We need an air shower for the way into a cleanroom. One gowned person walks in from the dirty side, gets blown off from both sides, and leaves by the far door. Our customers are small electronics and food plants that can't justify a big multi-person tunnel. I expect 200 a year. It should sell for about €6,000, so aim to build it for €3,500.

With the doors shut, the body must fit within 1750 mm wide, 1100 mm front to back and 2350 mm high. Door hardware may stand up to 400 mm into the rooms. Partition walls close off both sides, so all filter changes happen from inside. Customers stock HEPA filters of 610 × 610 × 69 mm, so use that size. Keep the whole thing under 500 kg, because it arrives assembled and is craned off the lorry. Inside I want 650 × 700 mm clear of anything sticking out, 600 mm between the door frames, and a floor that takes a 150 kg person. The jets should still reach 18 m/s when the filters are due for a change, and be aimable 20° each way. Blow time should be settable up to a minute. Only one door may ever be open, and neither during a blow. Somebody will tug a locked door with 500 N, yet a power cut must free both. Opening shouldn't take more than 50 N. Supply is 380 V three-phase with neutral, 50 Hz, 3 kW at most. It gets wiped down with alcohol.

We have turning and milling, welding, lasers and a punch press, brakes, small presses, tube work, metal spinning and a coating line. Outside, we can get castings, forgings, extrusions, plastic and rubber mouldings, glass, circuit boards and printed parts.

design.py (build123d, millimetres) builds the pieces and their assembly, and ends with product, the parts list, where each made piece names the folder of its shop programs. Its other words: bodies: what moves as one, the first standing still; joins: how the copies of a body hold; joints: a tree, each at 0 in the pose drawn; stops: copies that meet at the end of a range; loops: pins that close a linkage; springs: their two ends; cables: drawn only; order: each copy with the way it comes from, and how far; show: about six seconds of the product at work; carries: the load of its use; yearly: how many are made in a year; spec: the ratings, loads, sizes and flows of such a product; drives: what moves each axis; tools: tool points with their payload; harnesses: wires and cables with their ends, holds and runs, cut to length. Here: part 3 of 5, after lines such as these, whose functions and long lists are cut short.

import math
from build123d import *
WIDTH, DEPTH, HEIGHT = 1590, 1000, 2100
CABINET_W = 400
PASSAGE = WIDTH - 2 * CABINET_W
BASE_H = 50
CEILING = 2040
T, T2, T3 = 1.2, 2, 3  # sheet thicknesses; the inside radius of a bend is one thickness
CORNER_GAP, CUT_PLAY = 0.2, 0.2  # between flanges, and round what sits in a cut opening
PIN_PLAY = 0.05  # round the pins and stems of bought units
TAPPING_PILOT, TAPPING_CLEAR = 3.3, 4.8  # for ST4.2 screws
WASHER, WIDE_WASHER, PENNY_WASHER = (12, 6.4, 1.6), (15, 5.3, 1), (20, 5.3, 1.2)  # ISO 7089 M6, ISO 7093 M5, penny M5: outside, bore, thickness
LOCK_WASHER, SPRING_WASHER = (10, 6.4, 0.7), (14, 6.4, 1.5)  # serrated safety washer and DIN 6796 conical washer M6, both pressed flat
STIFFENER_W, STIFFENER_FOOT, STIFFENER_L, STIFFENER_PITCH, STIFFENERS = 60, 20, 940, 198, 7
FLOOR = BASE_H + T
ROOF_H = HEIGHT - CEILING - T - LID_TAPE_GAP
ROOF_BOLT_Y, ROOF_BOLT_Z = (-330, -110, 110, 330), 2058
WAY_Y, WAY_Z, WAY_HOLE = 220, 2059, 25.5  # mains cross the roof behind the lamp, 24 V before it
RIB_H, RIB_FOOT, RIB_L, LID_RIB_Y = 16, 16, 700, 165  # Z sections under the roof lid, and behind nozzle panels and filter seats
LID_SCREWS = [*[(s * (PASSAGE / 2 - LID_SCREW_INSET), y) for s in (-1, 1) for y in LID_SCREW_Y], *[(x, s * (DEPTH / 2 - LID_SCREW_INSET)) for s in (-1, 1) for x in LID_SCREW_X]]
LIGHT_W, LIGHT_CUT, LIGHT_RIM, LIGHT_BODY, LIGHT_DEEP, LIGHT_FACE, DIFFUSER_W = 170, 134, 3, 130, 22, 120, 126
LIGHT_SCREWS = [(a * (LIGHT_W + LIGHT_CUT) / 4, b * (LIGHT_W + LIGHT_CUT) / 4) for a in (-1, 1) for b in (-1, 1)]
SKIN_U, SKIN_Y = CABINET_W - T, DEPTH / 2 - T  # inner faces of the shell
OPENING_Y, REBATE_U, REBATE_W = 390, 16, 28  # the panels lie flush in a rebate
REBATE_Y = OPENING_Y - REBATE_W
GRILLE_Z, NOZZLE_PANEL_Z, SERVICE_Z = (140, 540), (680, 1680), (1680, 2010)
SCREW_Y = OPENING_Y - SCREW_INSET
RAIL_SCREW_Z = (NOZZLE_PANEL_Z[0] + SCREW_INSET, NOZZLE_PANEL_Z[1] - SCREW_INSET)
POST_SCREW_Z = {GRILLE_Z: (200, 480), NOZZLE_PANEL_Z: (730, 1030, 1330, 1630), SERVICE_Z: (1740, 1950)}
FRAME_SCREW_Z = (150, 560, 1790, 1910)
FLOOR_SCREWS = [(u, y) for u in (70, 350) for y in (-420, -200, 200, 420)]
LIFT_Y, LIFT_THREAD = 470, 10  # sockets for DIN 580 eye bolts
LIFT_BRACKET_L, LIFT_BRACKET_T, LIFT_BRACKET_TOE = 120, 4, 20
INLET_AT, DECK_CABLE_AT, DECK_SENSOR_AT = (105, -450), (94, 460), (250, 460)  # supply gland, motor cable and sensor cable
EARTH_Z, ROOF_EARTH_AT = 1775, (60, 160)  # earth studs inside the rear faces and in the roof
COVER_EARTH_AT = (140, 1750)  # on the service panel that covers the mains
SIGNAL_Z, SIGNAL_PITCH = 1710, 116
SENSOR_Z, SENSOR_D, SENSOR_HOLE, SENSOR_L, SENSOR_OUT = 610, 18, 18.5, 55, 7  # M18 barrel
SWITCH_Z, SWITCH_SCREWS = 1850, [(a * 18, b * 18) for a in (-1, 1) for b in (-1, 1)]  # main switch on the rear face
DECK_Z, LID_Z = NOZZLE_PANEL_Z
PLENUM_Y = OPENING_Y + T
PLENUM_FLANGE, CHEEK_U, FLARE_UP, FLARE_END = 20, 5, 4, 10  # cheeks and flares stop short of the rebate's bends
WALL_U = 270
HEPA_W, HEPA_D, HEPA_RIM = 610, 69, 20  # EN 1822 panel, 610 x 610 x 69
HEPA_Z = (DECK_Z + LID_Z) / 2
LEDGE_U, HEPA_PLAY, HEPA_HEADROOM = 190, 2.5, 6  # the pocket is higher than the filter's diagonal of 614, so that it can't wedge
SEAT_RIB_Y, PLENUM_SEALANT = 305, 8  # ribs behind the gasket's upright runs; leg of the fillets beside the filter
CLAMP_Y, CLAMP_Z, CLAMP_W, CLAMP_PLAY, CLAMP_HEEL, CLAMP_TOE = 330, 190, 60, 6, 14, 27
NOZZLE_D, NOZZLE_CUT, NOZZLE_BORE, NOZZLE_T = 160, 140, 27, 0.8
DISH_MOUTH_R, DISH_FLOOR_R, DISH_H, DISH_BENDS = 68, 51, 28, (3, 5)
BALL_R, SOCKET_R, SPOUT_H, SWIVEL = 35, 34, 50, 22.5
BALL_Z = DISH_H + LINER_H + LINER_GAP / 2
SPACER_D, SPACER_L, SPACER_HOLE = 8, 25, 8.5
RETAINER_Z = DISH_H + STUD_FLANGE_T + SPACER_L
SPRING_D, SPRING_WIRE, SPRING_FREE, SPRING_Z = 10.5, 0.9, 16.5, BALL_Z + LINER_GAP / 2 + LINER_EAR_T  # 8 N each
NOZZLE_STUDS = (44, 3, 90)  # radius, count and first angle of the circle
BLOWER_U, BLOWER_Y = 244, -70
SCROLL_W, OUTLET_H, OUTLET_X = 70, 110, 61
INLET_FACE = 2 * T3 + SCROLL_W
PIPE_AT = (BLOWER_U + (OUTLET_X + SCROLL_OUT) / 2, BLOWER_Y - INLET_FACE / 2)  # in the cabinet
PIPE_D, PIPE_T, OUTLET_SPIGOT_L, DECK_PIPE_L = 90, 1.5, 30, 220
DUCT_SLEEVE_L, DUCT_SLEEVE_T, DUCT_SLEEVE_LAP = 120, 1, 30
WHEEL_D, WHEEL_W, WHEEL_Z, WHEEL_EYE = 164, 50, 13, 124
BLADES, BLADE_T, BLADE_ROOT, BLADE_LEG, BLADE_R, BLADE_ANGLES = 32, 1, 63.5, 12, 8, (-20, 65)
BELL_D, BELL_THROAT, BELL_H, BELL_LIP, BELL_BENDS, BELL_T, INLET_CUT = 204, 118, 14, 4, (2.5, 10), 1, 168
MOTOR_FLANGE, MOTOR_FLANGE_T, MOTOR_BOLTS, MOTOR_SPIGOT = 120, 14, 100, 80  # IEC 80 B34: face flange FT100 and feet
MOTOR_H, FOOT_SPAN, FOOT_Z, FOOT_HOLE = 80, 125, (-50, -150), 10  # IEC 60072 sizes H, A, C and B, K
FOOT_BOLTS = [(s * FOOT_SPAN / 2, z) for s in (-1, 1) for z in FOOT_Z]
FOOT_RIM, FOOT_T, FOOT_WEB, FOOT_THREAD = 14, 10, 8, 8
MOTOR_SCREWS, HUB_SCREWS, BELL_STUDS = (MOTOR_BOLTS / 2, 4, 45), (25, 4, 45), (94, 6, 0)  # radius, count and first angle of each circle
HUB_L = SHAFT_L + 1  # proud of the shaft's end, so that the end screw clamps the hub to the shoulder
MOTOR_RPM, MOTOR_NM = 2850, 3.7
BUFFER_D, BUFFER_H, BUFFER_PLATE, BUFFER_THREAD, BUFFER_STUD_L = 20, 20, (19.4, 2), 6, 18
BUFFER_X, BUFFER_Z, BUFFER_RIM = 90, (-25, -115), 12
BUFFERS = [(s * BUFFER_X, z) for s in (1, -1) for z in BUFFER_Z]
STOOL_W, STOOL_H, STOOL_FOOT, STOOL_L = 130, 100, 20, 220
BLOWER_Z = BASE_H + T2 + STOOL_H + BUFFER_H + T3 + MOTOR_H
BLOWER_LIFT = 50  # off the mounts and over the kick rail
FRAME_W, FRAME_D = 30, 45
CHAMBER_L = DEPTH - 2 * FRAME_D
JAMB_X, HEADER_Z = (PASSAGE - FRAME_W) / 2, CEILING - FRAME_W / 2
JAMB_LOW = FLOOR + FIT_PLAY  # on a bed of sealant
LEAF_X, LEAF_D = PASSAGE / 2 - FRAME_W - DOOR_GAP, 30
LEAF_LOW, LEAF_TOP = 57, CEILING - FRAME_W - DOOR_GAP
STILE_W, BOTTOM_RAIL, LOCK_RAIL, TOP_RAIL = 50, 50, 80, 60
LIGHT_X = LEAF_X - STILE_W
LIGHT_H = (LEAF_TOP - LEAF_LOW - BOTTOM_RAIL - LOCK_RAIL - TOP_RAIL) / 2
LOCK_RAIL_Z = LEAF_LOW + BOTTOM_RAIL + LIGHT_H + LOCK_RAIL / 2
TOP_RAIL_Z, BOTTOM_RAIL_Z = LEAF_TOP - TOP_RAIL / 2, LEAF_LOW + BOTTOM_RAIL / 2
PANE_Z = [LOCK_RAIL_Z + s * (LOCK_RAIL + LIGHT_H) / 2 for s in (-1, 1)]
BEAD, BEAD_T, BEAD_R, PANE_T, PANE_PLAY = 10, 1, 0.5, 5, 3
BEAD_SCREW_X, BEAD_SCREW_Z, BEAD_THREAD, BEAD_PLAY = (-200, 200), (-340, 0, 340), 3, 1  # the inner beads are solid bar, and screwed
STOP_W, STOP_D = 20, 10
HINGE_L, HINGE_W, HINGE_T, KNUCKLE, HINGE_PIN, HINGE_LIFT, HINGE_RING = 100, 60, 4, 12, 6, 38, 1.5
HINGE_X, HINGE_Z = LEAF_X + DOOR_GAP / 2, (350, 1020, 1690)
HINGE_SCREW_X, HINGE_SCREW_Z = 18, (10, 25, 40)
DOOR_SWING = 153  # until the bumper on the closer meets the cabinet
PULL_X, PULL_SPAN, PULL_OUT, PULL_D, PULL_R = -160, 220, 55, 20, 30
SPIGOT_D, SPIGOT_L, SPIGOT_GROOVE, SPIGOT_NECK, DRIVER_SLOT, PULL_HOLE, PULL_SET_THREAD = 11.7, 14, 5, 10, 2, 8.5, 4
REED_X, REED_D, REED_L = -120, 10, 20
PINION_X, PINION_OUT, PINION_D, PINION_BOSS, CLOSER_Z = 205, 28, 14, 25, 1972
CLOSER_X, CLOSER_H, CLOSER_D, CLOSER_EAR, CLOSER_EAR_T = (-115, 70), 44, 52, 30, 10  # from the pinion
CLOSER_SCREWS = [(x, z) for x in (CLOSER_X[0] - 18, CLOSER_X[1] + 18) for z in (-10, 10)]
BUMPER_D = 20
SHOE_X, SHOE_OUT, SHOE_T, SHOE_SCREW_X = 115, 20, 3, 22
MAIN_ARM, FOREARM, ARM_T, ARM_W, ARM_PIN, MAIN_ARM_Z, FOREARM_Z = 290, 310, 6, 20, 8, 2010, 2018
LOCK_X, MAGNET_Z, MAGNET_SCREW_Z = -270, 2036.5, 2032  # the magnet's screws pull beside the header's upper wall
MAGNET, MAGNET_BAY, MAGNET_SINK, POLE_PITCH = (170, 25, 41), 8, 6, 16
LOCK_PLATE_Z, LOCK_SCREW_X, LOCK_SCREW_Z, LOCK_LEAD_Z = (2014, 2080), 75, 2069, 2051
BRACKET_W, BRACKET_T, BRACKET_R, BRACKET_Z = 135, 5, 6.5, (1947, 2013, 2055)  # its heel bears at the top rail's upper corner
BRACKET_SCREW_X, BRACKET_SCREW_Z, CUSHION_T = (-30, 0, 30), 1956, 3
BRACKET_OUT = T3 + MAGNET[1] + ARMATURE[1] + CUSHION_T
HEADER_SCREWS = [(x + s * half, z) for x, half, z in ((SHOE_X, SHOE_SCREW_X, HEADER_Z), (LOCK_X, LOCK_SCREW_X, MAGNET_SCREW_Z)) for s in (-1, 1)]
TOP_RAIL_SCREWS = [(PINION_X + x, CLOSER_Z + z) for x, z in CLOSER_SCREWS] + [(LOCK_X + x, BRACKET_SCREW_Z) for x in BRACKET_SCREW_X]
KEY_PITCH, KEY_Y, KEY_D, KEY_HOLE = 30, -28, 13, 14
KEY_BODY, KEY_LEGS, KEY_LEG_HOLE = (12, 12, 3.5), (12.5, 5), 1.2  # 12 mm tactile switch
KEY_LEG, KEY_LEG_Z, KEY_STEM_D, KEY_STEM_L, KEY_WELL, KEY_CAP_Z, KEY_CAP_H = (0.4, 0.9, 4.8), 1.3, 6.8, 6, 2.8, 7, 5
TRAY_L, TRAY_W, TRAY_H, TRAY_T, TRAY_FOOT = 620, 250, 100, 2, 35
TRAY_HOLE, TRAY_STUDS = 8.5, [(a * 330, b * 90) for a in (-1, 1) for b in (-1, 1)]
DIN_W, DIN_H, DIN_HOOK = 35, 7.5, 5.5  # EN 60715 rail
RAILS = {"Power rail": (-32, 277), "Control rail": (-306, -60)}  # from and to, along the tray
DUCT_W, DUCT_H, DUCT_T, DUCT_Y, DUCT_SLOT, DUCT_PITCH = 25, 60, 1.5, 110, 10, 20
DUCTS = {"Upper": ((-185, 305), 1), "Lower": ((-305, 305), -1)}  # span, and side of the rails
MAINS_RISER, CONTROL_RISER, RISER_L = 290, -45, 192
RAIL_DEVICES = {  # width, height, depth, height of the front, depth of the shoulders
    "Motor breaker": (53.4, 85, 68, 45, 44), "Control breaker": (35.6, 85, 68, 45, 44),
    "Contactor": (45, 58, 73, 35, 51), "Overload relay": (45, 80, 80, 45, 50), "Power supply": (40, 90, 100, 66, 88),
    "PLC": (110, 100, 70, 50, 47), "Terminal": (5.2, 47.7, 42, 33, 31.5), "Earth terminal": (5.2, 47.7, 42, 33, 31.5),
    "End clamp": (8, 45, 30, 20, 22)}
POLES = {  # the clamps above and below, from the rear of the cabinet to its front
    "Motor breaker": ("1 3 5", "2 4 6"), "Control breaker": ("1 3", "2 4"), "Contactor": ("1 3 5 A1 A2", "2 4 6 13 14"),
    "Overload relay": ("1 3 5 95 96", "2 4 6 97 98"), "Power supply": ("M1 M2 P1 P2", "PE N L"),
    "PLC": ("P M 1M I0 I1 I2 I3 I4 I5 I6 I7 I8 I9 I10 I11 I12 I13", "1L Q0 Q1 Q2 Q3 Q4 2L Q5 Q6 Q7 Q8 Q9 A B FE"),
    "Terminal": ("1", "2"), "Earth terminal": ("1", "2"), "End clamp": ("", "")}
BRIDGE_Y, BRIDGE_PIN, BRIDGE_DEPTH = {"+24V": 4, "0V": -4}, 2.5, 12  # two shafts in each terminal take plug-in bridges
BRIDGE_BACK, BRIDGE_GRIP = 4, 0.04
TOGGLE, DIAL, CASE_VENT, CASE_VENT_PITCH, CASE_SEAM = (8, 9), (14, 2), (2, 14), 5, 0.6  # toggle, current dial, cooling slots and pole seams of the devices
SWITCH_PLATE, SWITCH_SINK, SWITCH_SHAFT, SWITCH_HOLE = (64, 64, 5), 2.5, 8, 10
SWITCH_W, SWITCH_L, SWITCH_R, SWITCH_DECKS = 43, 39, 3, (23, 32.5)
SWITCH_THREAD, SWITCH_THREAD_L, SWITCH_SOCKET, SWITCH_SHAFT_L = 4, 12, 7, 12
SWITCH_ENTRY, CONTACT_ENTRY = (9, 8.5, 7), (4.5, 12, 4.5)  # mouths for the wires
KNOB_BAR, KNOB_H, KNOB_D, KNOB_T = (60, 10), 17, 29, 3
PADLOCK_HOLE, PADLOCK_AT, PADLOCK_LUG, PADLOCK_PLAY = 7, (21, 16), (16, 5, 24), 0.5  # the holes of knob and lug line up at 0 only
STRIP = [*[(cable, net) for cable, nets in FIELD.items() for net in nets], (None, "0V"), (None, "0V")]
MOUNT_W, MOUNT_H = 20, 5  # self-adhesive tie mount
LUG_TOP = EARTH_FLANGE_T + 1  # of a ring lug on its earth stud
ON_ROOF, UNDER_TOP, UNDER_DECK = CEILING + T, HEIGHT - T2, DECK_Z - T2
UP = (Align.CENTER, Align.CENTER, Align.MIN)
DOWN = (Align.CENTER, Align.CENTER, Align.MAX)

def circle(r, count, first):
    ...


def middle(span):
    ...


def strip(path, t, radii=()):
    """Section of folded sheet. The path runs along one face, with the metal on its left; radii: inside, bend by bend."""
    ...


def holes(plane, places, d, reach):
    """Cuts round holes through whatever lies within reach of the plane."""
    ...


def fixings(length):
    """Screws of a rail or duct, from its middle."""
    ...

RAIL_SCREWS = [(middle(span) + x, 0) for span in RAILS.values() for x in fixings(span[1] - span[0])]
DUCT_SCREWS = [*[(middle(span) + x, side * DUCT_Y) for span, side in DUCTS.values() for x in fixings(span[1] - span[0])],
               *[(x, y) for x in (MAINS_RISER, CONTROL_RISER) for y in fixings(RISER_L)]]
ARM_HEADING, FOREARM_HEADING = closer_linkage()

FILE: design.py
def make_main_switch_plate():
    with BuildPart() as plate:
        with BuildSketch():
            RectangleRounded(*SWITCH_PLATE[:2], SWITCH_R)
        extrude(amount=SWITCH_PLATE[2])
        Hole(SWITCH_SHAFT / 2)
        with Locations(*[(x, y, SWITCH_PLATE[2]) for x, y in SWITCH_SCREWS]):
            CounterBoreHole(2.1, 4.1, SWITCH_SINK)
        with Locations((PADLOCK_AT[0], KNOB_BAR[1] / 2 + PADLOCK_PLAY, 0)):
            Box(*PADLOCK_LUG, align=(Align.CENTER, Align.MIN, Align.MIN))
        holes(Plane.XZ, [PADLOCK_AT], PADLOCK_HOLE, KNOB_D / 2)
    return plate.part


def make_main_switch_knob():
    with BuildPart() as knob:
        with BuildSketch(Plane.XY.offset(SWITCH_PLATE[2] + KNOB_T)):
            SlotOverall(*KNOB_BAR)
        extrude(amount=KNOB_H, taper=3)
        with Locations((0, 0, SWITCH_PLATE[2] + 0.1)):
            Cylinder(KNOB_D / 2, KNOB_T, align=UP)
            Cylinder(SWITCH_SHAFT / 2 - 2 * PIN_PLAY, SWITCH_SHAFT_L, align=DOWN)
        holes(Plane.XZ, [PADLOCK_AT], PADLOCK_HOLE, KNOB_D / 2)  # a padlock holds the switch off, IEC 60204-1 5.3.3
    return knob.part


def make_main_switch_body():
    with BuildPart() as body:
        with BuildSketch():
            RectangleRounded(SWITCH_W, SWITCH_W, SWITCH_R)
        extrude(amount=SWITCH_L)
        holes(Plane.XY, [(0, 0)], SWITCH_SHAFT, SWITCH_SOCKET)
        holes(Plane.XY, SWITCH_SCREWS, SWITCH_THREAD, SWITCH_THREAD_L)
        with Locations(*[(0, 0, z) for z in SWITCH_DECKS]):
            with GridLocations(SWITCH_W, SWITCH_W / 2, 2, 2):
                Box(*SWITCH_ENTRY, mode=Mode.SUBTRACT)
    return body.part


def make_key_switch():
    with BuildPart() as body:
        Box(*KEY_BODY, align=UP)
        with Locations((0, 0, KEY_BODY[2])):
            Cylinder(KEY_STEM_D / 2 + PIN_PLAY, KEY_WELL, align=DOWN, mode=Mode.SUBTRACT)
        with Locations((0, 0, KEY_LEG_Z)):
            with GridLocations(KEY_LEGS[0] - KEY_LEG[0] / 2, KEY_LEGS[1], 2, 2):
                Box(*KEY_LEG, align=DOWN)
    return body.part


def make_key_cap():
    with BuildPart() as cap:
        with Locations((0, 0, KEY_CAP_Z)):
            Cylinder(KEY_D / 2, KEY_CAP_H, align=UP)
            fillet(cap.edges().group_by(Axis.Z)[-1], 1)
            Cylinder(KEY_STEM_D / 2, KEY_STEM_L, align=DOWN)
    return cap.part


def make_ceiling_lamp():
    with BuildPart() as lamp:
        with BuildSketch():
            RectangleRounded(LIGHT_W, LIGHT_W, 6)
        extrude(amount=-LIGHT_RIM)
        Box(LIGHT_BODY, LIGHT_BODY, LIGHT_DEEP, align=UP)
        Box(LIGHT_FACE, LIGHT_FACE, LIGHT_RIM, align=DOWN, mode=Mode.SUBTRACT)
        Box(DIFFUSER_W + 2 * CUT_PLAY, DIFFUSER_W + 2 * CUT_PLAY, LIGHT_RIM, align=UP, mode=Mode.SUBTRACT)
        holes(Plane.XY, LIGHT_SCREWS, TAPPING_CLEAR, LIGHT_RIM)
    return lamp.part


def make_lamp_diffuser():
    with BuildPart() as diffuser:
        Box(DIFFUSER_W, DIFFUSER_W, LIGHT_RIM, align=UP)
    return diffuser.part


def make_din_rail(span):
    w, h, length = 13.5, DIN_H - 1, span[1] - span[0]
    with BuildPart() as rail:
        extrude(Plane.YZ * strip([(-DIN_W / 2, h), (-w, h), (-w, 0), (w, 0), (w, h), (DIN_W / 2, h)], 1, [0.5] * 4), amount=length / 2, both=True)
        holes(Plane.XY, [(x, 0) for x in fixings(length)], TAPPING_CLEAR, 1)
    return rail.part


def mouths(name):
    """Where a wire enters each clamp of a rail device."""
    width, height, _, _, shoulder = RAIL_DEVICES[name]
    return {pole: (width / 2 - (k + 0.5) * width / len(row), side * height / 2, DIN_HOOK + 0.55 * shoulder)
            for side, row in zip((1, -1), map(str.split, POLES[name])) for k, pole in enumerate(row)}


def make_rail_device(name):
    width, height, depth, front, shoulder = RAIL_DEVICES[name]
    with BuildPart() as case:
        with Locations((0, 0, DIN_HOOK)):  # the rail's face
            Box(width, height, shoulder, align=UP)
            Box(width, front, depth, align=UP)
            Box(width, height, DIN_HOOK, align=DOWN)
            Box(width, DIN_W - 3, DIN_HOOK, align=DOWN, mode=Mode.SUBTRACT)  # hook and latch stay
            Box(width, DIN_W + 0.2, 1 if name == "End clamp" else 1.2, align=DOWN, mode=Mode.SUBTRACT)
            if name in ("Motor breaker", "Control breaker"):
                poles = len(POLES[name][0].split())
                with Locations((0, 0, depth)):
                    with GridLocations(width / poles, 0, poles - 1, 1):
                        Box(CASE_SEAM, front, 2 * CASE_SEAM, mode=Mode.SUBTRACT)
                    Box(width - TOGGLE[0], *TOGGLE, align=(Align.CENTER, Align.MIN, Align.MIN))
            if name == "Overload relay":
                with Locations((0, 0, depth)):
                    Cylinder(DIAL[0] / 2, DIAL[1], align=UP)
            if name in ("Power supply", "PLC"):
                with Locations((0, 0, middle((shoulder, depth)))):
                    with GridLocations(CASE_VENT_PITCH, front, width // CASE_VENT_PITCH - 1, 2):
                        Box(*CASE_VENT, (depth - shoulder) / 2, mode=Mode.SUBTRACT)
            if name == "Terminal":
                with Locations(*[(0, y, depth) for y in BRIDGE_Y.values()]):
                    Box(BRIDGE_PIN, BRIDGE_PIN, BRIDGE_DEPTH + 1, align=DOWN, mode=Mode.SUBTRACT)
        if entries := mouths(name).values():
            mouth = min(0.6 * width / len(POLES[name][0].split()), 7)
            with Locations(*entries):
                Box(mouth, 16, mouth, mode=Mode.SUBTRACT)
            with Locations(*[(x, y - math.copysign(1.5 + mouth / 2, y), DIN_HOOK + shoulder) for x, y, _ in entries]):
                Cylinder(mouth / 2, 5, align=DOWN, mode=Mode.SUBTRACT)  # wells of the clamp screws
    return case.part


def make_bridge(net):
    """A comb over the terminal strip, from its first terminal; the pins over other nets are broken out."""
    pitch = RAIL_DEVICES["Terminal"][0]
    pins = [-k * pitch for k, (_, carried) in enumerate(STRIP) if carried == net]
    with BuildPart() as bridge:
        with Locations((middle((pins[0], pins[-1])), 0)):
            Box(pins[0] - pins[-1] + pitch, BRIDGE_BACK, BRIDGE_BACK, align=UP)
        with Locations(*[(x, 0) for x in pins]):
            Box(BRIDGE_PIN + BRIDGE_GRIP, BRIDGE_PIN + BRIDGE_GRIP, BRIDGE_DEPTH, align=DOWN)
    return bridge.part


def make_wire_duct(span, side=0):
    """side: above (1) or below (-1) the rails, where its fingers are broken out for the risers."""
    length = span[1] - span[0]
    with BuildPart() as duct:
        Box(length, DUCT_W, DUCT_H, align=UP)
        with Locations((0, 0, DUCT_T)):
            Box(length, DUCT_W - 2 * DUCT_T, DUCT_H, align=UP, mode=Mode.SUBTRACT)
        with Locations((0, 0, 8)):
            with GridLocations(DUCT_PITCH, 0, 2 * ((length - DUCT_PITCH) // (2 * DUCT_PITCH)) + 1, 1):
                Box(DUCT_SLOT, DUCT_W, DUCT_H, align=UP, mode=Mode.SUBTRACT)
            if side:
                with Locations(*[(x - middle(span), -side * DUCT_W / 2) for x in (MAINS_RISER, CONTROL_RISER)]):
                    Box(DUCT_PITCH + DUCT_SLOT, DUCT_W, DUCT_H, align=UP, mode=Mode.SUBTRACT)
        holes(Plane.XY, [(x, 0) for x in fixings(length)], TAPPING_CLEAR, DUCT_T)
    return duct.part


def make_duct_cover(span):
    with BuildPart() as cover:
        with Locations((0, 0, 1.2)):
            Box(span[1] - span[0], DUCT_W + 2.4, 7, align=DOWN)
        Box(span[1] - span[0], DUCT_W, 7, align=DOWN, mode=Mode.SUBTRACT)
    return cover.part


def make_tie_mount():
    with BuildPart() as mount:
        Box(MOUNT_W, MOUNT_W, 2, align=UP)
        Box(MOUNT_W / 2, MOUNT_W / 2, MOUNT_H, align=UP)
        with Locations(Location((0, 0, 2)), Location((0, 0, 2), 90)):  # the tie goes under the bridge either way
            Box(MOUNT_W, 5, 1.8, align=UP, mode=Mode.SUBTRACT)
    return mount.part


# ================================================================ Where the copies lie, what joins them, and the order of assembly

PLACES, JOINS, BODIES, JOINTS, STOPS, LOOPS, DRIVES, SPRINGS, LANYARDS = {}, [], {"housing": []}, [], [], [], [], [], []
X, Y, Z = Vector(1, 0, 0), Vector(0, 1, 0), Vector(0, 0, 1)
OVER, HALF_TURNS = Rot(180, 0, 0), (Pos(), Rot(0, 0, 180))
CABINETS = {"Left": Rot(0, 0, 180) * Pos(PASSAGE / 2, 0, 0), "Right": Pos(PASSAGE / 2, 0, 0)}
ENDS = {"Entry": -1, "Exit": 1}


def put(piece, *places):
    """Adds copies of a piece, and gives their names."""
    known = PLACES.setdefault(piece, [])
    known += places
    return [f"{piece}-{k + 1}" for k in range(len(known) - len(places), len(known))]


def place_of(name):
    piece, _, number = name.rpartition("-")
    return PLACES[piece][int(number) - 1]


def copies(piece, shape):
    return [place * shape for place in PLACES[piece]]


def on(spot, axis):
    return Plane(origin=spot, z_dir=axis).location


def numbers(vector):
    return [round(v, 3) for v in vector]


def point(frame, *spot):
    return numbers((frame * Pos(*spot)).position)


def way(frame, axis):
    return numbers((frame * Pos(axis)).position - frame.position)


def join(names, others, kind):
    JOINS.extend([name, other, kind] for name in names for other in others)
    return names


def step(names, side, travel):
    return {"put": names, "from": numbers(side), "travel": travel}


def fit(names, travel=40, sense=1):
    """Steps that bring each of these copies in along its own axis."""
    sides = {}
    for name in names:
        sides.setdefault(tuple(way(place_of(name), sense * Z)), []).append(name)
    return [step(alike, side, travel) for side, alike in sides.items()]


def reach(names, side, span, lift=40, forward=False):
    """Steps that bring these copies in through an opening of that cabinet's inner wall, and then along their own axes; forward: in front of the power tray."""
    cab, steps = CABINETS[side], []
    for name in names:
        place = place_of(name)
        u, y, z = point(cab.inverse() * place, 0, 0, lift)
        moves = [(100 - u) * X] if forward else []
        moves += (math.copysign(REBATE_Y - 50, y - BLOWER_Y) - y) * Y, (middle(span) - z) * Z, -(u + 150) * X
        steps.append({"put": [name], "path": [way(place, lift * Z), *[way(cab, move) for move in moves]]})
    return steps


def group(name, steps, *path, **words):
    """Builds these steps aside, and brings the whole in along the path."""
    return [{"group": name, "steps": steps}, {"put": ["@" + name], "path": [numbers(move) for move in path], **words}]


def corner(spot, first, second):
    return Plane(spot, x_dir=first, z_dir=first.cross(second)).location


def sealed(piece, place, sheets):
    return {"put": join(put(piece, place), sheets, "glue"), "in_place": "poured"}  # gunned in and tooled


def lay_base():
    base = put("Base pan", Pos())
    hats = put("Base stiffener", *[Pos((k - STIFFENERS // 2) * STIFFENER_PITCH, 0, 0) for k in range(STIFFENERS)])
    return group("base", [{"put": base}, step(join(hats, base, "weld"), -Z, 60)], 100 * Z)  # stitch welds


def lay_carcass(side):
    """The cabinet's weldment: spot welds on the laps, TIG on the butts."""
    cab, left = CABINETS[side], side == "Left"
    inward, along = way(cab, -X), way(cab, Y)
    first = put(f"{side} {'rear' if left else 'front'} shell", cab * Pos(0, 0, BASE_H))
    second = put(f"{side} {'front' if left else 'rear'} shell", cab * Pos(0, 0, BASE_H))
    shells = join(second, first, "weld") + first
    floor = put("Cabinet floor", cab * Pos(0, 0, BASE_H))
    top = put(f"{side} cabinet top", cab * Pos(0, 0, HEIGHT))
    deck = put("Blower deck", cab * Pos(0, 0, DECK_Z))
    kick = put("Kick rail", cab * Pos(0, 0, BASE_H))
    mid = put(f"{side} middle rail", cab * Pos(0, 0, GRILLE_Z[1]))
    cross = put("Cross rail", cab * Pos(REBATE_U, 0, LID_Z))
    head = put("Head rail", cab * Pos(0, 0, SERVICE_Z[1]))
    join(floor + top + deck + kick + mid + head, shells, "weld")
    join(kick, floor, "weld")
    join(head, top, "weld")
    cheeks = put("Plenum cheek", *[cab * Pos(0, 0, HEPA_Z + PLENUM_FLANGE / 2) * turn * Pos(0, -PLENUM_Y, 0) for turn in (Pos(), OVER)])
    join(cheeks[:1], first + deck, "weld")
    join(cheeks[1:], second + deck, "weld")
    seat = cab * Pos(WALL_U, 0, HEPA_Z) * Plane.YZ.location
    wall = join(put("Filter wall", seat), cheeks + deck, "weld")
    ribs = join(put("Panel rib", *[seat * turn * Pos(SEAT_RIB_Y, 0, T2) for turn in HALF_TURNS]), wall, "weld")
    lid = join(put("Plenum lid", cab * Pos(0, 0, LID_Z)), cheeks + wall + cross, "weld")
    flares = join(put("Plenum flare", cab * Pos(0, 0, DECK_Z), cab * Pos(0, 0, LID_Z + HEPA_HEADROOM) * OVER), cheeks + wall, "weld")
    join(flares[:1], mid, "weld")
    join(flares[1:], cross, "weld")
    brackets = join(put("Lifting bracket", *[cab * Pos(CABINET_W / 2, 0, UNDER_TOP) * turn * Pos(0, LIFT_Y, 0) for turn in HALF_TURNS]), top, "weld")
    lifts = [join(put("Lifting nut", place_of(bracket) * Pos(0, 0, -LIFT_BRACKET_T) * OVER), [bracket], "weld")[0] for bracket in brackets]
    pipe = join(put("Deck pipe", cab * Pos(*PIPE_AT, DECK_Z) * OVER), deck, "weld")
    stool = join(put("Blower stool", cab * Pos(BLOWER_U, BLOWER_Y - middle(BUFFER_Z), BASE_H + T2) * Rot(0, 0, 90)), floor, "weld")
    stool_nuts = join(put("Clinch nut M6", *[cab * on((BLOWER_U + x, BLOWER_Y - z, BASE_H + STOOL_H), -Z) for x, z in BUFFERS]), stool, "press")
    clamp_studs = join(put("Weld stud M6", *[seat * on((a * CLAMP_Y, b * CLAMP_Z, 0), -Z) for a in (-1, 1) for b in (-1, 1)]), wall, "weld")
    guides = join(put("Filter stop", *[seat * OVER * turn * Pos(HEPA_W / 2 + HEPA_PLAY, 0, 0) for turn in HALF_TURNS]), wall, "weld")
    nuts = join(put("Clinch nut M6", *[cab * on((T, y, ROOF_BOLT_Z), X) for y in ROOF_BOLT_Y]), head, "press")
    # After coating, silicone closes every seam, slot and corner relief; drawn are only the two seams that would lead past the filter
    seams = [sealed("Plenum sealant", cab * corner((WALL_U, s * PLENUM_Y, HEPA_Z + HEPA_HEADROOM / 2), -X, -s * Y), wall + [cheek]) for s, cheek in zip((-1, 1), cheeks)]

    def fitted(sheet, y, heights):
        """The sheet with its standoffs pressed in."""
        return [{"put": sheet}, *fit(join(put("Panel standoff", *[cab * on((REBATE_U + T, y, z), -X) for z in heights]), sheet, "press"))]

    def fitted_shell(sheet, s):
        """Each shell carries a deck stop; the left ones the studs of the power tray, the right ones a backing, the rear ones an earth stud."""
        end_wall = cab * Pos(CABINET_W / 2, s * SKIN_Y, 0)
        stop = put("Deck stop", end_wall * Pos(REBATE_U / 2, 0, DECK_Z) * Rot(0, 0, -90 * s))
        if left:
            fittings = put("Weld stud M6", *[TRAY * Pos(a, b, 0) for a, b in TRAY_STUDS if a * s < 0])
        else:
            fittings = put("Skin backing", end_wall * Plane((0, 0, CLOSER_Z), x_dir=Z, z_dir=-s * Y).location)
        if "rear" in sheet[0]:
            fittings += put("Earth stud", on(point(end_wall, 0, 0, EARTH_Z), -Y))
        join(stop + fittings, sheet, "weld")
        return [*fitted(sheet, s * SCREW_Y, sum(POST_SCREW_Z.values(), ())), step(stop, way(cab, -s * Y), 40), *fit(fittings)]

    name = side.lower()
    plenum = [{"put": wall}, *fit(ribs), *fit(clamp_studs + guides), *group(f"{name} deck", [{"put": deck}, *fit(pipe)], -40 * Z), step(flares, inward, 300), step(lid, Z, 40),
              step(cheeks[:1], way(cab, -Y), 150), step(cheeks[1:], along, 150)]
    bottom = [{"put": stool}, *fit(stool_nuts), step(floor, -Z, 60)]
    # The plenum is the jig: each shell, an open section that springs, is slid over it alone until its stop meets the deck, and is then clamped and welded
    return [*plenum, *group(f"{name} first shell", fitted_shell(first, -1), HEIGHT * Z), *group(f"{name} second shell", fitted_shell(second, 1), HEIGHT * Z),
            *group(f"{name} floor", bottom, -2 * STOOL_H * Z), step(kick, inward, 60),
            *group(f"{name} middle rail", fitted(mid, 0, RAIL_SCREW_Z[:1]), way(cab, -60 * X)), *group(f"{name} cross rail", fitted(cross, 0, RAIL_SCREW_Z[1:]), way(cab, -60 * X)),
            *group(f"{name} head rail", [{"put": head}, *fit(nuts)], way(cab, -60 * X)), *group(f"{name} top", [{"put": top}, step(brackets, -Z, 40), *fit(lifts)], 60 * Z), *seams]


def washed(piece, washer, size, *places):
    """Washers at these places, and a screw or nut on each."""
    return put(washer, *places), put(piece, *[place * Pos(0, 0, size[2]) for place in places])


def locked(piece, *places):
    return washed(piece, "Safety washer M6", LOCK_WASHER, *places)


def earth_nut(stud):
    """What clamps a ring lug to the flange of its earth stud."""
    return washed("Nut M6", "Spring washer M6", SPRING_WASHER, stud * Pos(0, 0, LUG_TOP))


def in_turn(layers, travel=40):
    return [s for layer in layers for s in fit(layer, travel)]


def lay_blower(side):
    cab, name = CABINETS[side], f"{side.lower()} blower"
    axle = cab * Pos(BLOWER_U, BLOWER_Y, BLOWER_Z) * Plane.XZ.location
    inlet, out = way(axle, Z), way(cab, -450 * X)
    plate = put("Motor plate", axle)
    cover = put("Inlet plate", axle * Pos(0, 0, T3 + SCROLL_W))
    wrap = join(put("Scroll wrap", axle * Pos(0, 0, T3)), plate + cover, "weld")  # stitch welds outside
    outlet = cab * Pos(*PIPE_AT, BLOWER_Z + OUTLET_H)
    flange = join(put("Outlet flange", outlet), plate + cover, "weld")
    spigot = join(put("Outlet spigot", outlet * Pos(0, 0, T2)), flange, "weld")
    rim = [axle * Pos(*spot, INLET_FACE) for spot in circle(*BELL_STUDS)]
    studs = join(put("Bell stud", *rim), cover, "weld")
    housing, cowl, shaft = (put(piece, axle) for piece in ("Motor housing", "Motor cowl", "Motor shaft"))
    motor_screws = locked("Motor screw", *[axle * Pos(*spot, T3) for spot in circle(*MOTOR_SCREWS)])

    hub = put("Wheel hub", axle * Rot(0, 0, 90))
    disc = put("Wheel disc", axle * Pos(0, 0, WHEEL_Z))
    ring = put("Wheel ring", axle * Pos(0, 0, WHEEL_Z + WHEEL_W - T2))
    blades = join(put("Wheel blade", *[axle * Rot(0, 0, 360 * k / BLADES) * Pos(BLADE_ROOT, 0, WHEEL_Z) for k in range(BLADES)]), disc + ring, "weld")  # a TIG tack on each tab
    hub_screws = locked("Hub screw", *[axle * Pos(*spot, WHEEL_Z + T2) for spot in circle(*HUB_SCREWS)])
    washer = put("Hub washer", axle * Pos(0, 0, HUB_L))
    end_screw = locked("Shaft screw", axle * Pos(0, 0, HUB_L + T3))
    BODIES[f"{name} wheel"] = sum((*hub_screws, *end_screw), shaft + hub + disc + ring + blades + washer)
    JOINTS.append({"name": name, "type": "hinge", "on": "housing", "moves": f"{name} wheel", "at": point(axle, 0, 0, -MOTOR_FLANGE_T), "axis": inlet})
    DRIVES.append({"joint": name, "by": housing + shaft, "rated": MOTOR_NM, "peak": 2.3 * MOTOR_NM, "speed": 6 * MOTOR_RPM, "brake": False})

    wheel = [{"put": disc}, step(blades, inlet, 20), step(ring, inlet, 20), step(hub, way(axle, -Z), 60), *in_turn(hub_screws)]
    blower = [{"put": plate}, step(wrap, inlet, 120), step(cover, inlet, 40), step(flange, Z, 20), step(spigot, Z, 20), *fit(studs), step(housing + cowl + shaft, way(axle, -Z), 100),
              *in_turn(motor_screws), *group(f"{name} wheel", wheel, way(axle, 160 * Z)), step(washer, inlet, 100), *in_turn(end_screw),
              step(put("Inlet bell", axle * Pos(0, 0, INLET_FACE)), inlet, 70), *fit(put("Inlet guard", axle * Pos(0, 0, INLET_FACE + BELL_T))),
              *fit(put("Bell nut", *[place * Pos(0, 0, BELL_T + T) for place in rim])),
              *fit(put("Foot plate", axle * Plane.XZ.offset(MOTOR_H).location)), *fit(put("Foot screw", *[axle * on((x, -MOTOR_H - T3, z), -Y) for x, z in FOOT_BOLTS]))]
    for x, z in FOOT_BOLTS:  # each nut slides in over its foot
        blower.append({"put": put("Flange nut M8", axle * on((x, FOOT_T - MOTOR_H, z), Y)), "path": [way(axle, FOOT_RIM * Y), way(axle, 2 * x * X)]})

    steps, seats = [], [cab * Pos(BLOWER_U + x, BLOWER_Y - z, BASE_H + T2 + STOOL_H) for x, z in BUFFERS]
    for seat in seats:
        steps.append({"put": [put(f"Buffer {part}", seat)[0] for part in ("lower plate", "rubber", "upper plate")], "path": [numbers(BLOWER_LIFT * Z), out]})
    collar = cab * Pos(*PIPE_AT, DECK_Z - DECK_PIPE_L + DUCT_SLEEVE_LAP)
    sleeve = put("Duct sleeve", collar * OVER)
    clips = put("Sleeve clip", *[collar * Pos(0, 0, -down) * Rot(0, 0, -90) for down in (DUCT_SLEEVE_LAP / 2, DUCT_SLEEVE_L - DUCT_SLEEVE_LAP / 2)])
    join(sleeve, spigot + [f"Deck pipe-{list(CABINETS).index(side) + 1}"] + clips, "clamp")
    return [*steps, *group(name, blower, BLOWER_LIFT * Z, out), {"put": sleeve, "in_place": "wound"}, {"put": clips, "in_place": "opened"},
            *reach(put("Flange nut M6", *[seat * Pos(0, 0, BUFFER_H + T3) for seat in seats]), side, GRILLE_Z, BUFFER_STUD_L)]


def lay_signal_lamps():
    steps = []
    for end in ENDS.values():
        for s, colour in ((-1, "Red"), (1, "Green")):
            place = on(((s * SIGNAL_PITCH - PASSAGE - CABINET_W) / 2, end * DEPTH / 2, SIGNAL_Z), end * Y)
            steps += [step(put(f"{colour} signal lamp", place) + put(f"{colour} lens", place), end * Y, 60),
                      {"put": put("Ring nut M22", place * Pos(0, 0, -T) * OVER), "path": [[0, -50 * end, 0], [0, 0, 120], [0, -200 * end, 0], [450, 0, 0]]}]
    return steps


def lay_main_switch():
    place = CABINETS["Left"] * Pos(CABINET_W / 2, -DEPTH / 2, SWITCH_Z) * Plane.XZ.location
    BODIES["main switch"] = put("Main switch knob", place)
    # The switch's own detent holds the knob at 0 and 1, and ends its turn
    JOINTS.append({"name": "main switch", "type": "hinge", "on": "housing", "moves": "main switch", "at": point(place, 0, 0, 2), "axis": way(place, -Z), "range": [0, 90]})
    return [*reach(put("Main switch body", place * Pos(0, 0, -T) * OVER), "Left", SERVICE_Z), step(put("Main switch plate", place) + BODIES["main switch"], Y, 30),
            *fit(put("Switch screw", *[place * Pos(x, y, SWITCH_PLATE[2] - SWITCH_SINK) for x, y in SWITCH_SCREWS]))]


TRAY = CABINETS["Left"] * Plane((SKIN_U, 0, middle(SERVICE_Z)), x_dir=-Y, z_dir=-X).location
COVER_EARTH = CABINETS["Left"] * on((T, *COVER_EARTH_AT), X)
TRAY_FACE = TRAY * Pos(0, 0, TRAY_H)
RAIL_ROWS = {  # from the rear to the front, each with its tag in the circuit
    "Power rail": {"Q1": "Motor breaker", "Q2": "Control breaker", "F1": "Overload relay", "E1": "Earth terminal", "E2": "Earth terminal", "K1": "Contactor",
                   "E3": "Earth terminal", "E4": "Earth terminal", "E6": "Earth terminal", "F2": "Overload relay", "G1": "Power supply"},
    "Control rail": {"PLC": "PLC", "E5": "Earth terminal", **{f"X{k + 1}": "Terminal" for k in range(len(STRIP))}}}
TAGGED = {}

def lay_power_tray():
    rails = {name: put(name, TRAY_FACE * Pos(middle(span), 0, 0)) for name, span in RAILS.items()}
    steps = [{"put": put("Power tray", TRAY)}, *fit(sum(rails.values(), [])), *fit(put("Tapping screw", *[TRAY_FACE * Pos(x, y, 1) for x, y in RAIL_SCREWS]))]
    for name, row in RAIL_ROWS.items():
        x = RAILS[name][1]
        for tag, piece in ((None, "End clamp"), *row.items(), (None, "End clamp")):
            width = RAIL_DEVICES[piece][0]
            unit = put(piece, TRAY_FACE * Pos(x - width / 2, 0, DIN_H - DIN_HOOK))
            if tag:
                TAGGED[tag] = unit[0]
            else:  # the end clamps hold the row between them
                join(unit, rails[name], "clamp")
            steps.append(step(unit, way(TRAY, -X), TRAY_L))
            x -= width
    for piece, net in (("Plus bridge", "+24V"), ("Minus bridge", "0V")):
        bridge = put(piece, place_of(TAGGED["X1"]) * Pos(0, BRIDGE_Y[net], DIN_HOOK + RAIL_DEVICES["Terminal"][2]))
        steps += fit(join(bridge, [TAGGED[f"X{k + 1}"] for k, (_, carried) in enumerate(STRIP) if carried == net], "press"))  # sprung pins, pushed in by hand
    ducts = [put(f"{name} duct", TRAY_FACE * Pos(middle(span), side * DUCT_Y, 0))[0] for name, (span, side) in DUCTS.items()]
    ducts += put("Riser duct", *[TRAY_FACE * Pos(x, 0, 0) * Rot(0, 0, 90) for x in (MAINS_RISER, CONTROL_RISER)])
    steps += [*fit(ducts, 120), *fit(put("Tapping screw", *[TRAY_FACE * Pos(x, y, DUCT_T) for x, y in DUCT_SCREWS]), 80)]
    return [*group("power tray", steps, way(TRAY, 450 * Z)), *fit(put("Flange nut M6", *[TRAY * Pos(x, y, TRAY_T) for x, y in TRAY_STUDS]), 450)]


def lay_cabinet(side):
    cab = CABINETS[side]
    seals = put("Deck grommet", cab * on((*DECK_CABLE_AT, UNDER_DECK), -Z)) + put("Blind grommet" if side == "Left" else "Sensor grommet", cab * on((*DECK_SENSOR_AT, UNDER_DECK), -Z))
    steps = [*lay_carcass(side), *reach(seals, side, GRILLE_Z)]
    if side == "Left":
        inlet = cab * Pos(*INLET_AT, HEIGHT)
        steps += [*fit(put("Cable gland", inlet)), *reach(put("Gland locknut", inlet * Pos(0, 0, -T2) * OVER), side, SERVICE_Z), *lay_signal_lamps(), *lay_main_switch(), *lay_power_tray()]
    else:
        eye = cab * on((0, 0, SENSOR_Z), -X)
        steps += [*fit(put("Photo sensor", eye), 70), *fit(put("Sensor nut", eye), 20), *reach(put("Sensor nut", eye * Pos(0, 0, -T) * OVER), side, GRILLE_Z, 55)]
    steps += [*lay_blower(side), *lay_clean_side(side)]
    return [*group(f"{side.lower()} cabinet", steps, way(cab, 30 * X), 100 * Z),
            *fit(put("Lifting plug", *[cab * Pos(CABINET_W / 2, s * LIFT_Y, HEIGHT) for s in (-1, 1)]))]  # set flush in thread sealant


def screw_down(side):
    screws = washed("Floor screw", "Penny washer M5", PENNY_WASHER, *[CABINETS[side] * Pos(u, y, BASE_H + T2) for u, y in FLOOR_SCREWS])
    return reach(sum(screws, []), side, GRILLE_Z)


def bolt_frames(side):
    """Each door frame is set plumb and up to the ceiling's height in the cabinet's oversize holes."""
    steps = []
    for z in FRAME_SCREW_Z:
        screws = washed("Frame screw", "Wide washer M5", WIDE_WASHER, *[CABINETS[side] * on((T, s * (DEPTH - FRAME_D) / 2, z), X) for s in (-1, 1)])
        steps += reach(sum(screws, []), side, GRILLE_Z if z < DECK_Z else SERVICE_Z)
    return steps


def bolt_roof(side):
    cab = CABINETS[side]
    ways = [cab * on((0, s * WAY_Y, WAY_Z), -X) for s in (-1, 1)]
    return [*in_turn(washed("Roof screw", "Washer M6", WASHER, *[cab * on((-T, y, ROOF_BOLT_Z), -X) for y in ROOF_BOLT_Y])),
            *fit(put("Conduit bush", *[place * Pos(0, 0, T) for place in ways])), *reach(put("Conduit lock ring", *[place * OVER * Pos(0, 0, T) for place in ways]), side, SERVICE_Z)]


def door_spot(name, x, depth, z):
    return x, ENDS[name] * (DEPTH / 2 - depth), z


def rivet_nuts(member, places):
    return join(put("Rivet nut", *places), member, "crimp")


def lay_door_frame(name):
    """Mitres and stops are TIG welded and brushed."""
    out = ENDS[name] * Y

    def at(*spot):
        return Pos(door_spot(name, *spot))

    header = put(f"{name} header", at(0, FRAME_D / 2, HEADER_Z))
    jambs = put("Latch jamb", at(-JAMB_X, FRAME_D / 2, JAMB_LOW) * Rot(0, 0, 180)) + put(f"{name} hinge jamb", at(JAMB_X, FRAME_D / 2, JAMB_LOW))
    sides = [join(put("Side stop", at(s * (JAMB_X - (FRAME_W + STOP_W) / 2), FRAME_D - STOP_D / 2, JAMB_LOW)), [jamb], "weld")[0] for s, jamb in zip((-1, 1), jambs)]
    head = put("Head stop", at(0, FRAME_D - STOP_D / 2, CEILING - FRAME_W - STOP_W / 2))
    join(jambs + head, header, "weld")
    seal = join(put("Door seal", at(0, FRAME_D - STOP_D, FLOOR) * Rot(0, 0, 90 + 90 * ENDS[name])), sides + head, "glue")
    nuts = rivet_nuts(header, [on(door_spot(name, x, 0, z), out) for x, z in HEADER_SCREWS])
    nuts += rivet_nuts(jambs[1:], [on(door_spot(name, HINGE_X + HINGE_SCREW_X, 0, z - h), out) for z in HINGE_Z for h in HINGE_SCREW_Z])
    for s, jamb in zip((-1, 1), jambs):
        nuts += rivet_nuts([jamb], [on(door_spot(name, s * PASSAGE / 2, FRAME_D / 2, z), s * X) for z in FRAME_SCREW_Z])
    return group(f"{name.lower()} frame", [{"put": header}, step(jambs, -Z, 60), step(sides, -out, 30), step(head, -out, 30), *fit(nuts), step(seal, out, 60)], 100 * X)


def lay_roof():
    roof = put("Roof pan", Pos(0, 0, CEILING))
    ledges = join(put("Lid ledge", *[turn * Pos(T - PASSAGE / 2, 0, CEILING + ROOF_H) * OVER for turn in HALF_TURNS]), roof, "weld")  # spot welds
    nuts = join(put("Clinch nut M5", *[on(door_spot(name, LOCK_X + s * LOCK_SCREW_X, T, LOCK_SCREW_Z), -end * Y) for name, end in ENDS.items() for s in (-1, 1)]), roof, "press")
    earth = join(put("Earth stud", Pos(*ROOF_EARTH_AT, CEILING + T)), roof, "weld")
    grommets = put("Lead grommet", *[place for name, end in ENDS.items() for place in (on(door_spot(name, LOCK_X, 0, LOCK_LEAD_Z), end * Y), on(door_spot(name, REED_X, LEAF_D / 2, CEILING), -Z))])
    lamp = put("Ceiling lamp", Pos(0, 0, CEILING)) + put("Lamp diffuser", Pos(0, 0, CEILING))
    return group("roof", [{"put": roof}, *fit(earth + nuts), step(ledges, Z, 40), *fit(grommets), step(lamp, -Z, 40),
                          *fit(put("Tapping screw", *[on((x, y, CEILING - LIGHT_RIM), -Z) for x, y in LIGHT_SCREWS]))], 100 * Z)


def lay_sealant():
    """Silicone closes the chamber's corners, where the cabinets meet tread, roof and door frames."""
    steps = []
    for s, side in zip((-1, 1), CABINETS):
        steps += [sealed("Wall sealant", corner((s * PASSAGE / 2, 0, FLOOR), -s * X, Z), ["Tread-1"]),
                  sealed("Wall sealant", corner((s * PASSAGE / 2, 0, CEILING), -s * X, -Z), ["Roof pan-1"])]
        for end, half in zip(ENDS.values(), ("front", "rear")):
            steps.append(sealed("Jamb sealant", corner((s * PASSAGE / 2, end * CHAMBER_L / 2, middle((FLOOR, CEILING))), -s * X, -end * Y), [f"{side} {half} shell-1"]))
            steps.append(sealed("Foot sealant", corner((s * JAMB_X, end * (DEPTH - FRAME_D) / 2, middle((FLOOR, JAMB_LOW))), -s * X, -end * Y), ["Tread-1"]))
    return steps + [sealed("Header sealant", corner((0, end * CHAMBER_L / 2, CEILING), -end * Y, -Z), ["Roof pan-1"]) for end in ENDS.values()]


def lay_roof_lid():
    lid = put("Roof lid", Pos(0, 0, HEIGHT - T))
    ribs = join(put("Panel rib", *[Pos(0, s * LID_RIB_Y, HEIGHT - T) * OVER * Rot(0, 0, 90 * s) for s in (-1, 1)]), lid, "weld")  # spot welds
    tape = join(put("Lid tape", Pos(0, 0, HEIGHT - T) * OVER), lid, "glue")
    return [*group("roof lid", [{"put": lid}, *fit(ribs), *fit(tape)], 40 * Z), *fit(put("Tapping screw", *[Pos(x, y, HEIGHT) for x, y in LID_SCREWS]))]


def lay_interlock(name):
    """The lock's magnet and the reed switch, on the header."""
    out, about = ENDS[name] * Y, Rot(0, 0, 90 + 90 * ENDS[name])
    screws = [LOCK_X + s * LOCK_SCREW_X for s in (-1, 1)]
    reed = put("Reed switch", on(door_spot(name, REED_X, LEAF_D / 2, CEILING - FRAME_W), -Z))
    return [*fit(join(reed, [f"{name} header-1"], "glue")),  # bedded in silicone, which spares the glass reed
            step(put("Lock plate", Pos(door_spot(name, LOCK_X, 0, MAGNET_Z)) * about), out, 30),
            *fit(put("Button screw M5", *[on(door_spot(name, x, -T3, LOCK_SCREW_Z), out) for x in screws])),
            step(put("Lock magnet", Pos(door_spot(name, LOCK_X, -T3, MAGNET_Z)) * about), out, 40),
            *fit(put("Magnet screw", *[on(door_spot(name, x, MAGNET_SINK - T3 - MAGNET[1], MAGNET_SCREW_Z), out) for x in screws]))]


def lay_door(name):
    end, door = ENDS[name], f"{name.lower()} door"
    out, about = end * Y, Rot(0, 0, 90 + 90 * end)
    upset = Rot(90 + 90 * end, 0, 0)

    def at(*spot):
        return Pos(door_spot(name, *spot))

    def facing(*spot):
        return on(door_spot(name, *spot), out)

    # the leaf: TIG welded, outer beads tacked on
    latch = put(f"{name} latch stile", at(STILE_W / 2 - LEAF_X, LEAF_D / 2, LEAF_LOW))
    hung = put(f"{name} hinge stile", at(LEAF_X - STILE_W / 2, LEAF_D / 2, LEAF_LOW))
    rails = put("Bottom rail", at(0, LEAF_D / 2, BOTTOM_RAIL_Z) * about) + put("Lock rail", at(0, LEAF_D / 2, LOCK_RAIL_Z) * upset) + put(f"{name} top rail", at(0, LEAF_D / 2, TOP_RAIL_Z))
    join(rails, latch + hung, "weld")
    outer, inner, bead_screws, glass, glazing = {"upright": [], "cross": []}, {"upright": [], "cross": []}, [], [], []
    for k, z in enumerate(PANE_Z):
        for kind, normal, run, half, member, screws in (("upright", X, Z, LIGHT_X, latch, BEAD_SCREW_Z), ("upright", -X, Z, LIGHT_X, hung, BEAD_SCREW_Z),
                                                         ("cross", Z, X, LIGHT_H / 2, [rails[k]], BEAD_SCREW_X), ("cross", -Z, X, LIGHT_H / 2, [rails[k + 1]], BEAD_SCREW_X)):
            edge = Plane(normal * (BEAD / 2 - half), x_dir=run, z_dir=normal).location
            outer[kind] += join(put(f"Outer {kind} bead", at(0, BEAD / 2, z) * edge), member, "weld")
            inside = at(0, LEAF_D - BEAD / 2, z) * edge
            inner[kind] += put(f"Inner {kind} bead", inside)
            bead_screws += put("Bead screw", *[inside * Pos(x, 0, BEAD / 2) for x in screws])
        pane, channel = put("Pane", at(0, LEAF_D / 2, z)), put("Glazing channel", at(0, LEAF_D / 2, z))
        glass += pane + channel
        glazing += group(f"{door} light {k + 1}", [{"put": pane}, {"put": channel, "in_place": "wound"}], -60 * out)  # notched, and pushed onto the pane's edge all round
    sweep_strip = join(put("Door sweep", at(0, LEAF_D / 2, LEAF_LOW)), rails[:1], "glue")
    magnet = join(put("Reed magnet", at(REED_X, LEAF_D / 2, LEAF_TOP)), rails[2:], "glue")
    feet = [PULL_X + s * PULL_SPAN / 2 for s in (-1, 1)]
    outer_pull = put("Outer pull", at(PULL_X, 0, LOCK_RAIL_Z) * about)
    inner_pull = put("Inner pull", at(PULL_X, LEAF_D, LOCK_RAIL_Z) * about * Rot(0, 0, 180))
    studs = put("Pull stud", *[facing(x, LEAF_D, LOCK_RAIL_Z) * OVER for x in feet])
    grubs = put("Pull set screw", *[at(x, LEAF_D + SPIGOT_L / 2, LOCK_RAIL_Z - PULL_D / 2) * OVER for x in feet])
    nuts = rivet_nuts(hung, [facing(HINGE_X - HINGE_SCREW_X, 0, z + h) for z in HINGE_Z for h in HINGE_SCREW_Z]) + rivet_nuts(rails[2:], [facing(x, 0, z) for x, z in TOP_RAIL_SCREWS])
    leaf = [{"put": hung}, step(rails, -X, 80), step(latch, -X, 80), step(outer["upright"], out, 30), step(outer["cross"], out, 30), *fit(nuts), *glazing,
            step(inner["upright"], -out, 30), step(inner["cross"], -out, 30), *fit(bead_screws, 25), step(sweep_strip, -Z, 20), *fit(magnet),
            step(outer_pull, out, 30), *fit(studs, 60), step(inner_pull, -out, 30), *fit(grubs, 15)]
    steps = group(door, leaf, 200 * out)

    flags, flag_screws, jamb_screws = [], [], []
    for z in HINGE_Z:
        pin = at(HINGE_X, -KNUCKLE / 2, z)
        flags += put(f"{name} hinge door leaf", pin)
        steps.append(step(put(f"{name} hinge frame leaf", pin) + put(f"{name} hinge ring", pin * Pos(0, 0, -HINGE_RING / 2)) + flags[-1:], out, 30))
        flag_screws += put("Hinge screw", *[facing(HINGE_X - HINGE_SCREW_X, -HINGE_T - 0.1, z + h) for h in HINGE_SCREW_Z])
        jamb_screws += put("Hinge screw", *[facing(HINGE_X + HINGE_SCREW_X, -HINGE_T - 0.1, z - h) for h in HINGE_SCREW_Z])
    steps += fit(flag_screws + jamb_screws)

    coil = [f"Lock magnet-{list(ENDS).index(name) + 1}"]
    bracket = put("Armature bracket", at(LOCK_X, 0, MAGNET_Z) * about)
    armature = put("Armature", at(LOCK_X, -T3 - MAGNET[1], MAGNET_Z) * about)
    cushion = put("Armature cushion", facing(LOCK_X, CUSHION_T - BRACKET_OUT, MAGNET_Z))
    pivot = put("Armature screw", facing(LOCK_X, -T3 - MAGNET[1] - 0.5, MAGNET_Z) * OVER)
    jam_nut = put("Armature nut", facing(LOCK_X, -BRACKET_OUT - BRACKET_T, MAGNET_Z))  # locks the screw where it lets the armature rock
    bracket_screws = put("Bracket screw", *[facing(LOCK_X + x, -BRACKET_T, BRACKET_SCREW_Z) for x in BRACKET_SCREW_X])
    steps += [*group(f"{door} armature", [{"put": bracket}, step(cushion, -out, 60), step(armature, -out, 60), *fit(pivot, 60), *fit(jam_nut)], 60 * out), *fit(bracket_screws, 60)]

    case = put("Closer body", at(PINION_X, 0, CLOSER_Z) * upset)
    turn = Rot(0, 0, -end * ARM_HEADING)
    elbow = at(PINION_X, -PINION_OUT, MAIN_ARM_Z) * turn
    pinion, arm = put("Closer pinion", at(PINION_X, -PINION_OUT, CLOSER_Z) * turn), put("Closer arm", elbow)
    forearm = put("Closer forearm", at(SHOE_X, -SHOE_OUT, FOREARM_Z) * Rot(0, 0, -end * FOREARM_HEADING))
    shoe = put("Closer shoe", at(SHOE_X, 0, HEADER_Z) * about)
    case_screws = put("Closer screw", *[facing(PINION_X + x, -CLOSER_EAR_T, CLOSER_Z + z) for x, z in CLOSER_SCREWS])
    shoe_screws = put("Bracket screw", *[facing(SHOE_X + s * SHOE_SCREW_X, -SHOE_T, HEADER_Z) for s in (-1, 1)])
    bumper = join(put("Door bumper", facing(PINION_X + CLOSER_X[1] - BUMPER_D / 2, -CLOSER_D, CLOSER_Z)), case, "glue")
    steps += [step(case + pinion + arm + forearm + shoe, out, 60), *fit(case_screws + shoe_screws + bumper, 30)]

    BODIES[door] = (latch + hung + rails + sum(outer.values(), []) + sum(inner.values(), []) + bead_screws + glass + sweep_strip + magnet + outer_pull + inner_pull
                    + nuts + studs + grubs + flags + flag_screws + bracket + armature + cushion + pivot + jam_nut + bracket_screws + case + case_screws + bumper)
    BODIES[f"{door} arm"], BODIES[f"{door} forearm"] = pinion + arm, forearm
    axis = [0, 0, -end]
    JOINTS.extend([
        {"name": door, "type": "hinge", "on": "housing", "moves": door, "at": door_spot(name, HINGE_X, -KNUCKLE / 2, HINGE_Z[1]), "axis": axis, "range": [0, DOOR_SWING]},
        {"name": f"{door} pinion", "type": "hinge", "on": door, "moves": f"{door} arm", "at": door_spot(name, PINION_X, -PINION_OUT, CLOSER_Z), "axis": axis},
        {"name": f"{door} shoe", "type": "hinge", "on": "housing", "moves": f"{door} forearm", "at": door_spot(name, SHOE_X, -SHOE_OUT, FOREARM_Z + ARM_T / 2), "axis": axis}])
    LOOPS.append({"between": [f"{door} arm", f"{door} forearm"], "at": point(elbow, MAIN_ARM, 0, FOREARM_Z - MAIN_ARM_Z + ARM_T / 2), "axis": axis})
    # The closer's backcheck brakes the opening leaf; pushed right back, it rests with the bumper on the backed part of the skin
    STOPS.extend([{"joint": door, "at": 0, "between": armature + coil}, {"joint": door, "at": DOOR_SWING, "between": bumper + [f"Right {'front' if end < 0 else 'rear'} shell-1"]}])
    return steps


def lay_nozzle(place, panel):
    dish, ball = put("Nozzle dish", place), put("Nozzle ball", place * Pos(0, 0, BALL_Z))
    name, back = "nozzle " + ball[0].rpartition("-")[2], way(place, Z)
    posts = [place * Pos(*spot, 0) for spot in circle(*NOZZLE_STUDS)]
    studs = join(put("Nozzle stud", *[spot * Pos(0, 0, DISH_H) for spot in posts]), dish, "weld")  # capacitor discharge
    liners = put("Nozzle liner", place * Pos(0, 0, BALL_Z) * Rot(0, 180, 0), place * Pos(0, 0, BALL_Z))
    spacers = put("Nozzle spacer", *[spot * Pos(0, 0, RETAINER_Z - SPACER_L) for spot in posts])
    springs = put("Nozzle spring", *[spot * Pos(0, 0, SPRING_Z) for spot in posts])
    SPRINGS.extend({"copy": spring, "from": ["housing", point(spot, 0, 0, SPRING_Z)], "to": ["housing", point(spot, 0, 0, RETAINER_Z)]} for spring, spot in zip(springs, posts))
    BODIES[name] = ball
    JOINTS.append({"name": name, "type": "ball", "on": "housing", "moves": name, "at": point(place, 0, 0, BALL_Z), "axis": way(place, -Z),
                   "range": [-SWIVEL, SWIVEL], "holds_by": liners[1:] + ball})
    return [*group(name, [{"put": dish}, *fit(studs), *fit(spacers), step(liners[:1], back, 50), step(ball, back, 90), step(liners[1:], back, 50)], way(place, -90 * Z)),
            step(join(put("Nozzle gasket", place * Pos(0, 0, T)), panel, "glue"), back, 80), *fit(springs), step(put("Nozzle retainer", place), back, 80),
            *fit(put("Lock nut M5", *[spot * Pos(0, 0, RETAINER_Z + NOZZLE_T) for spot in posts]))]
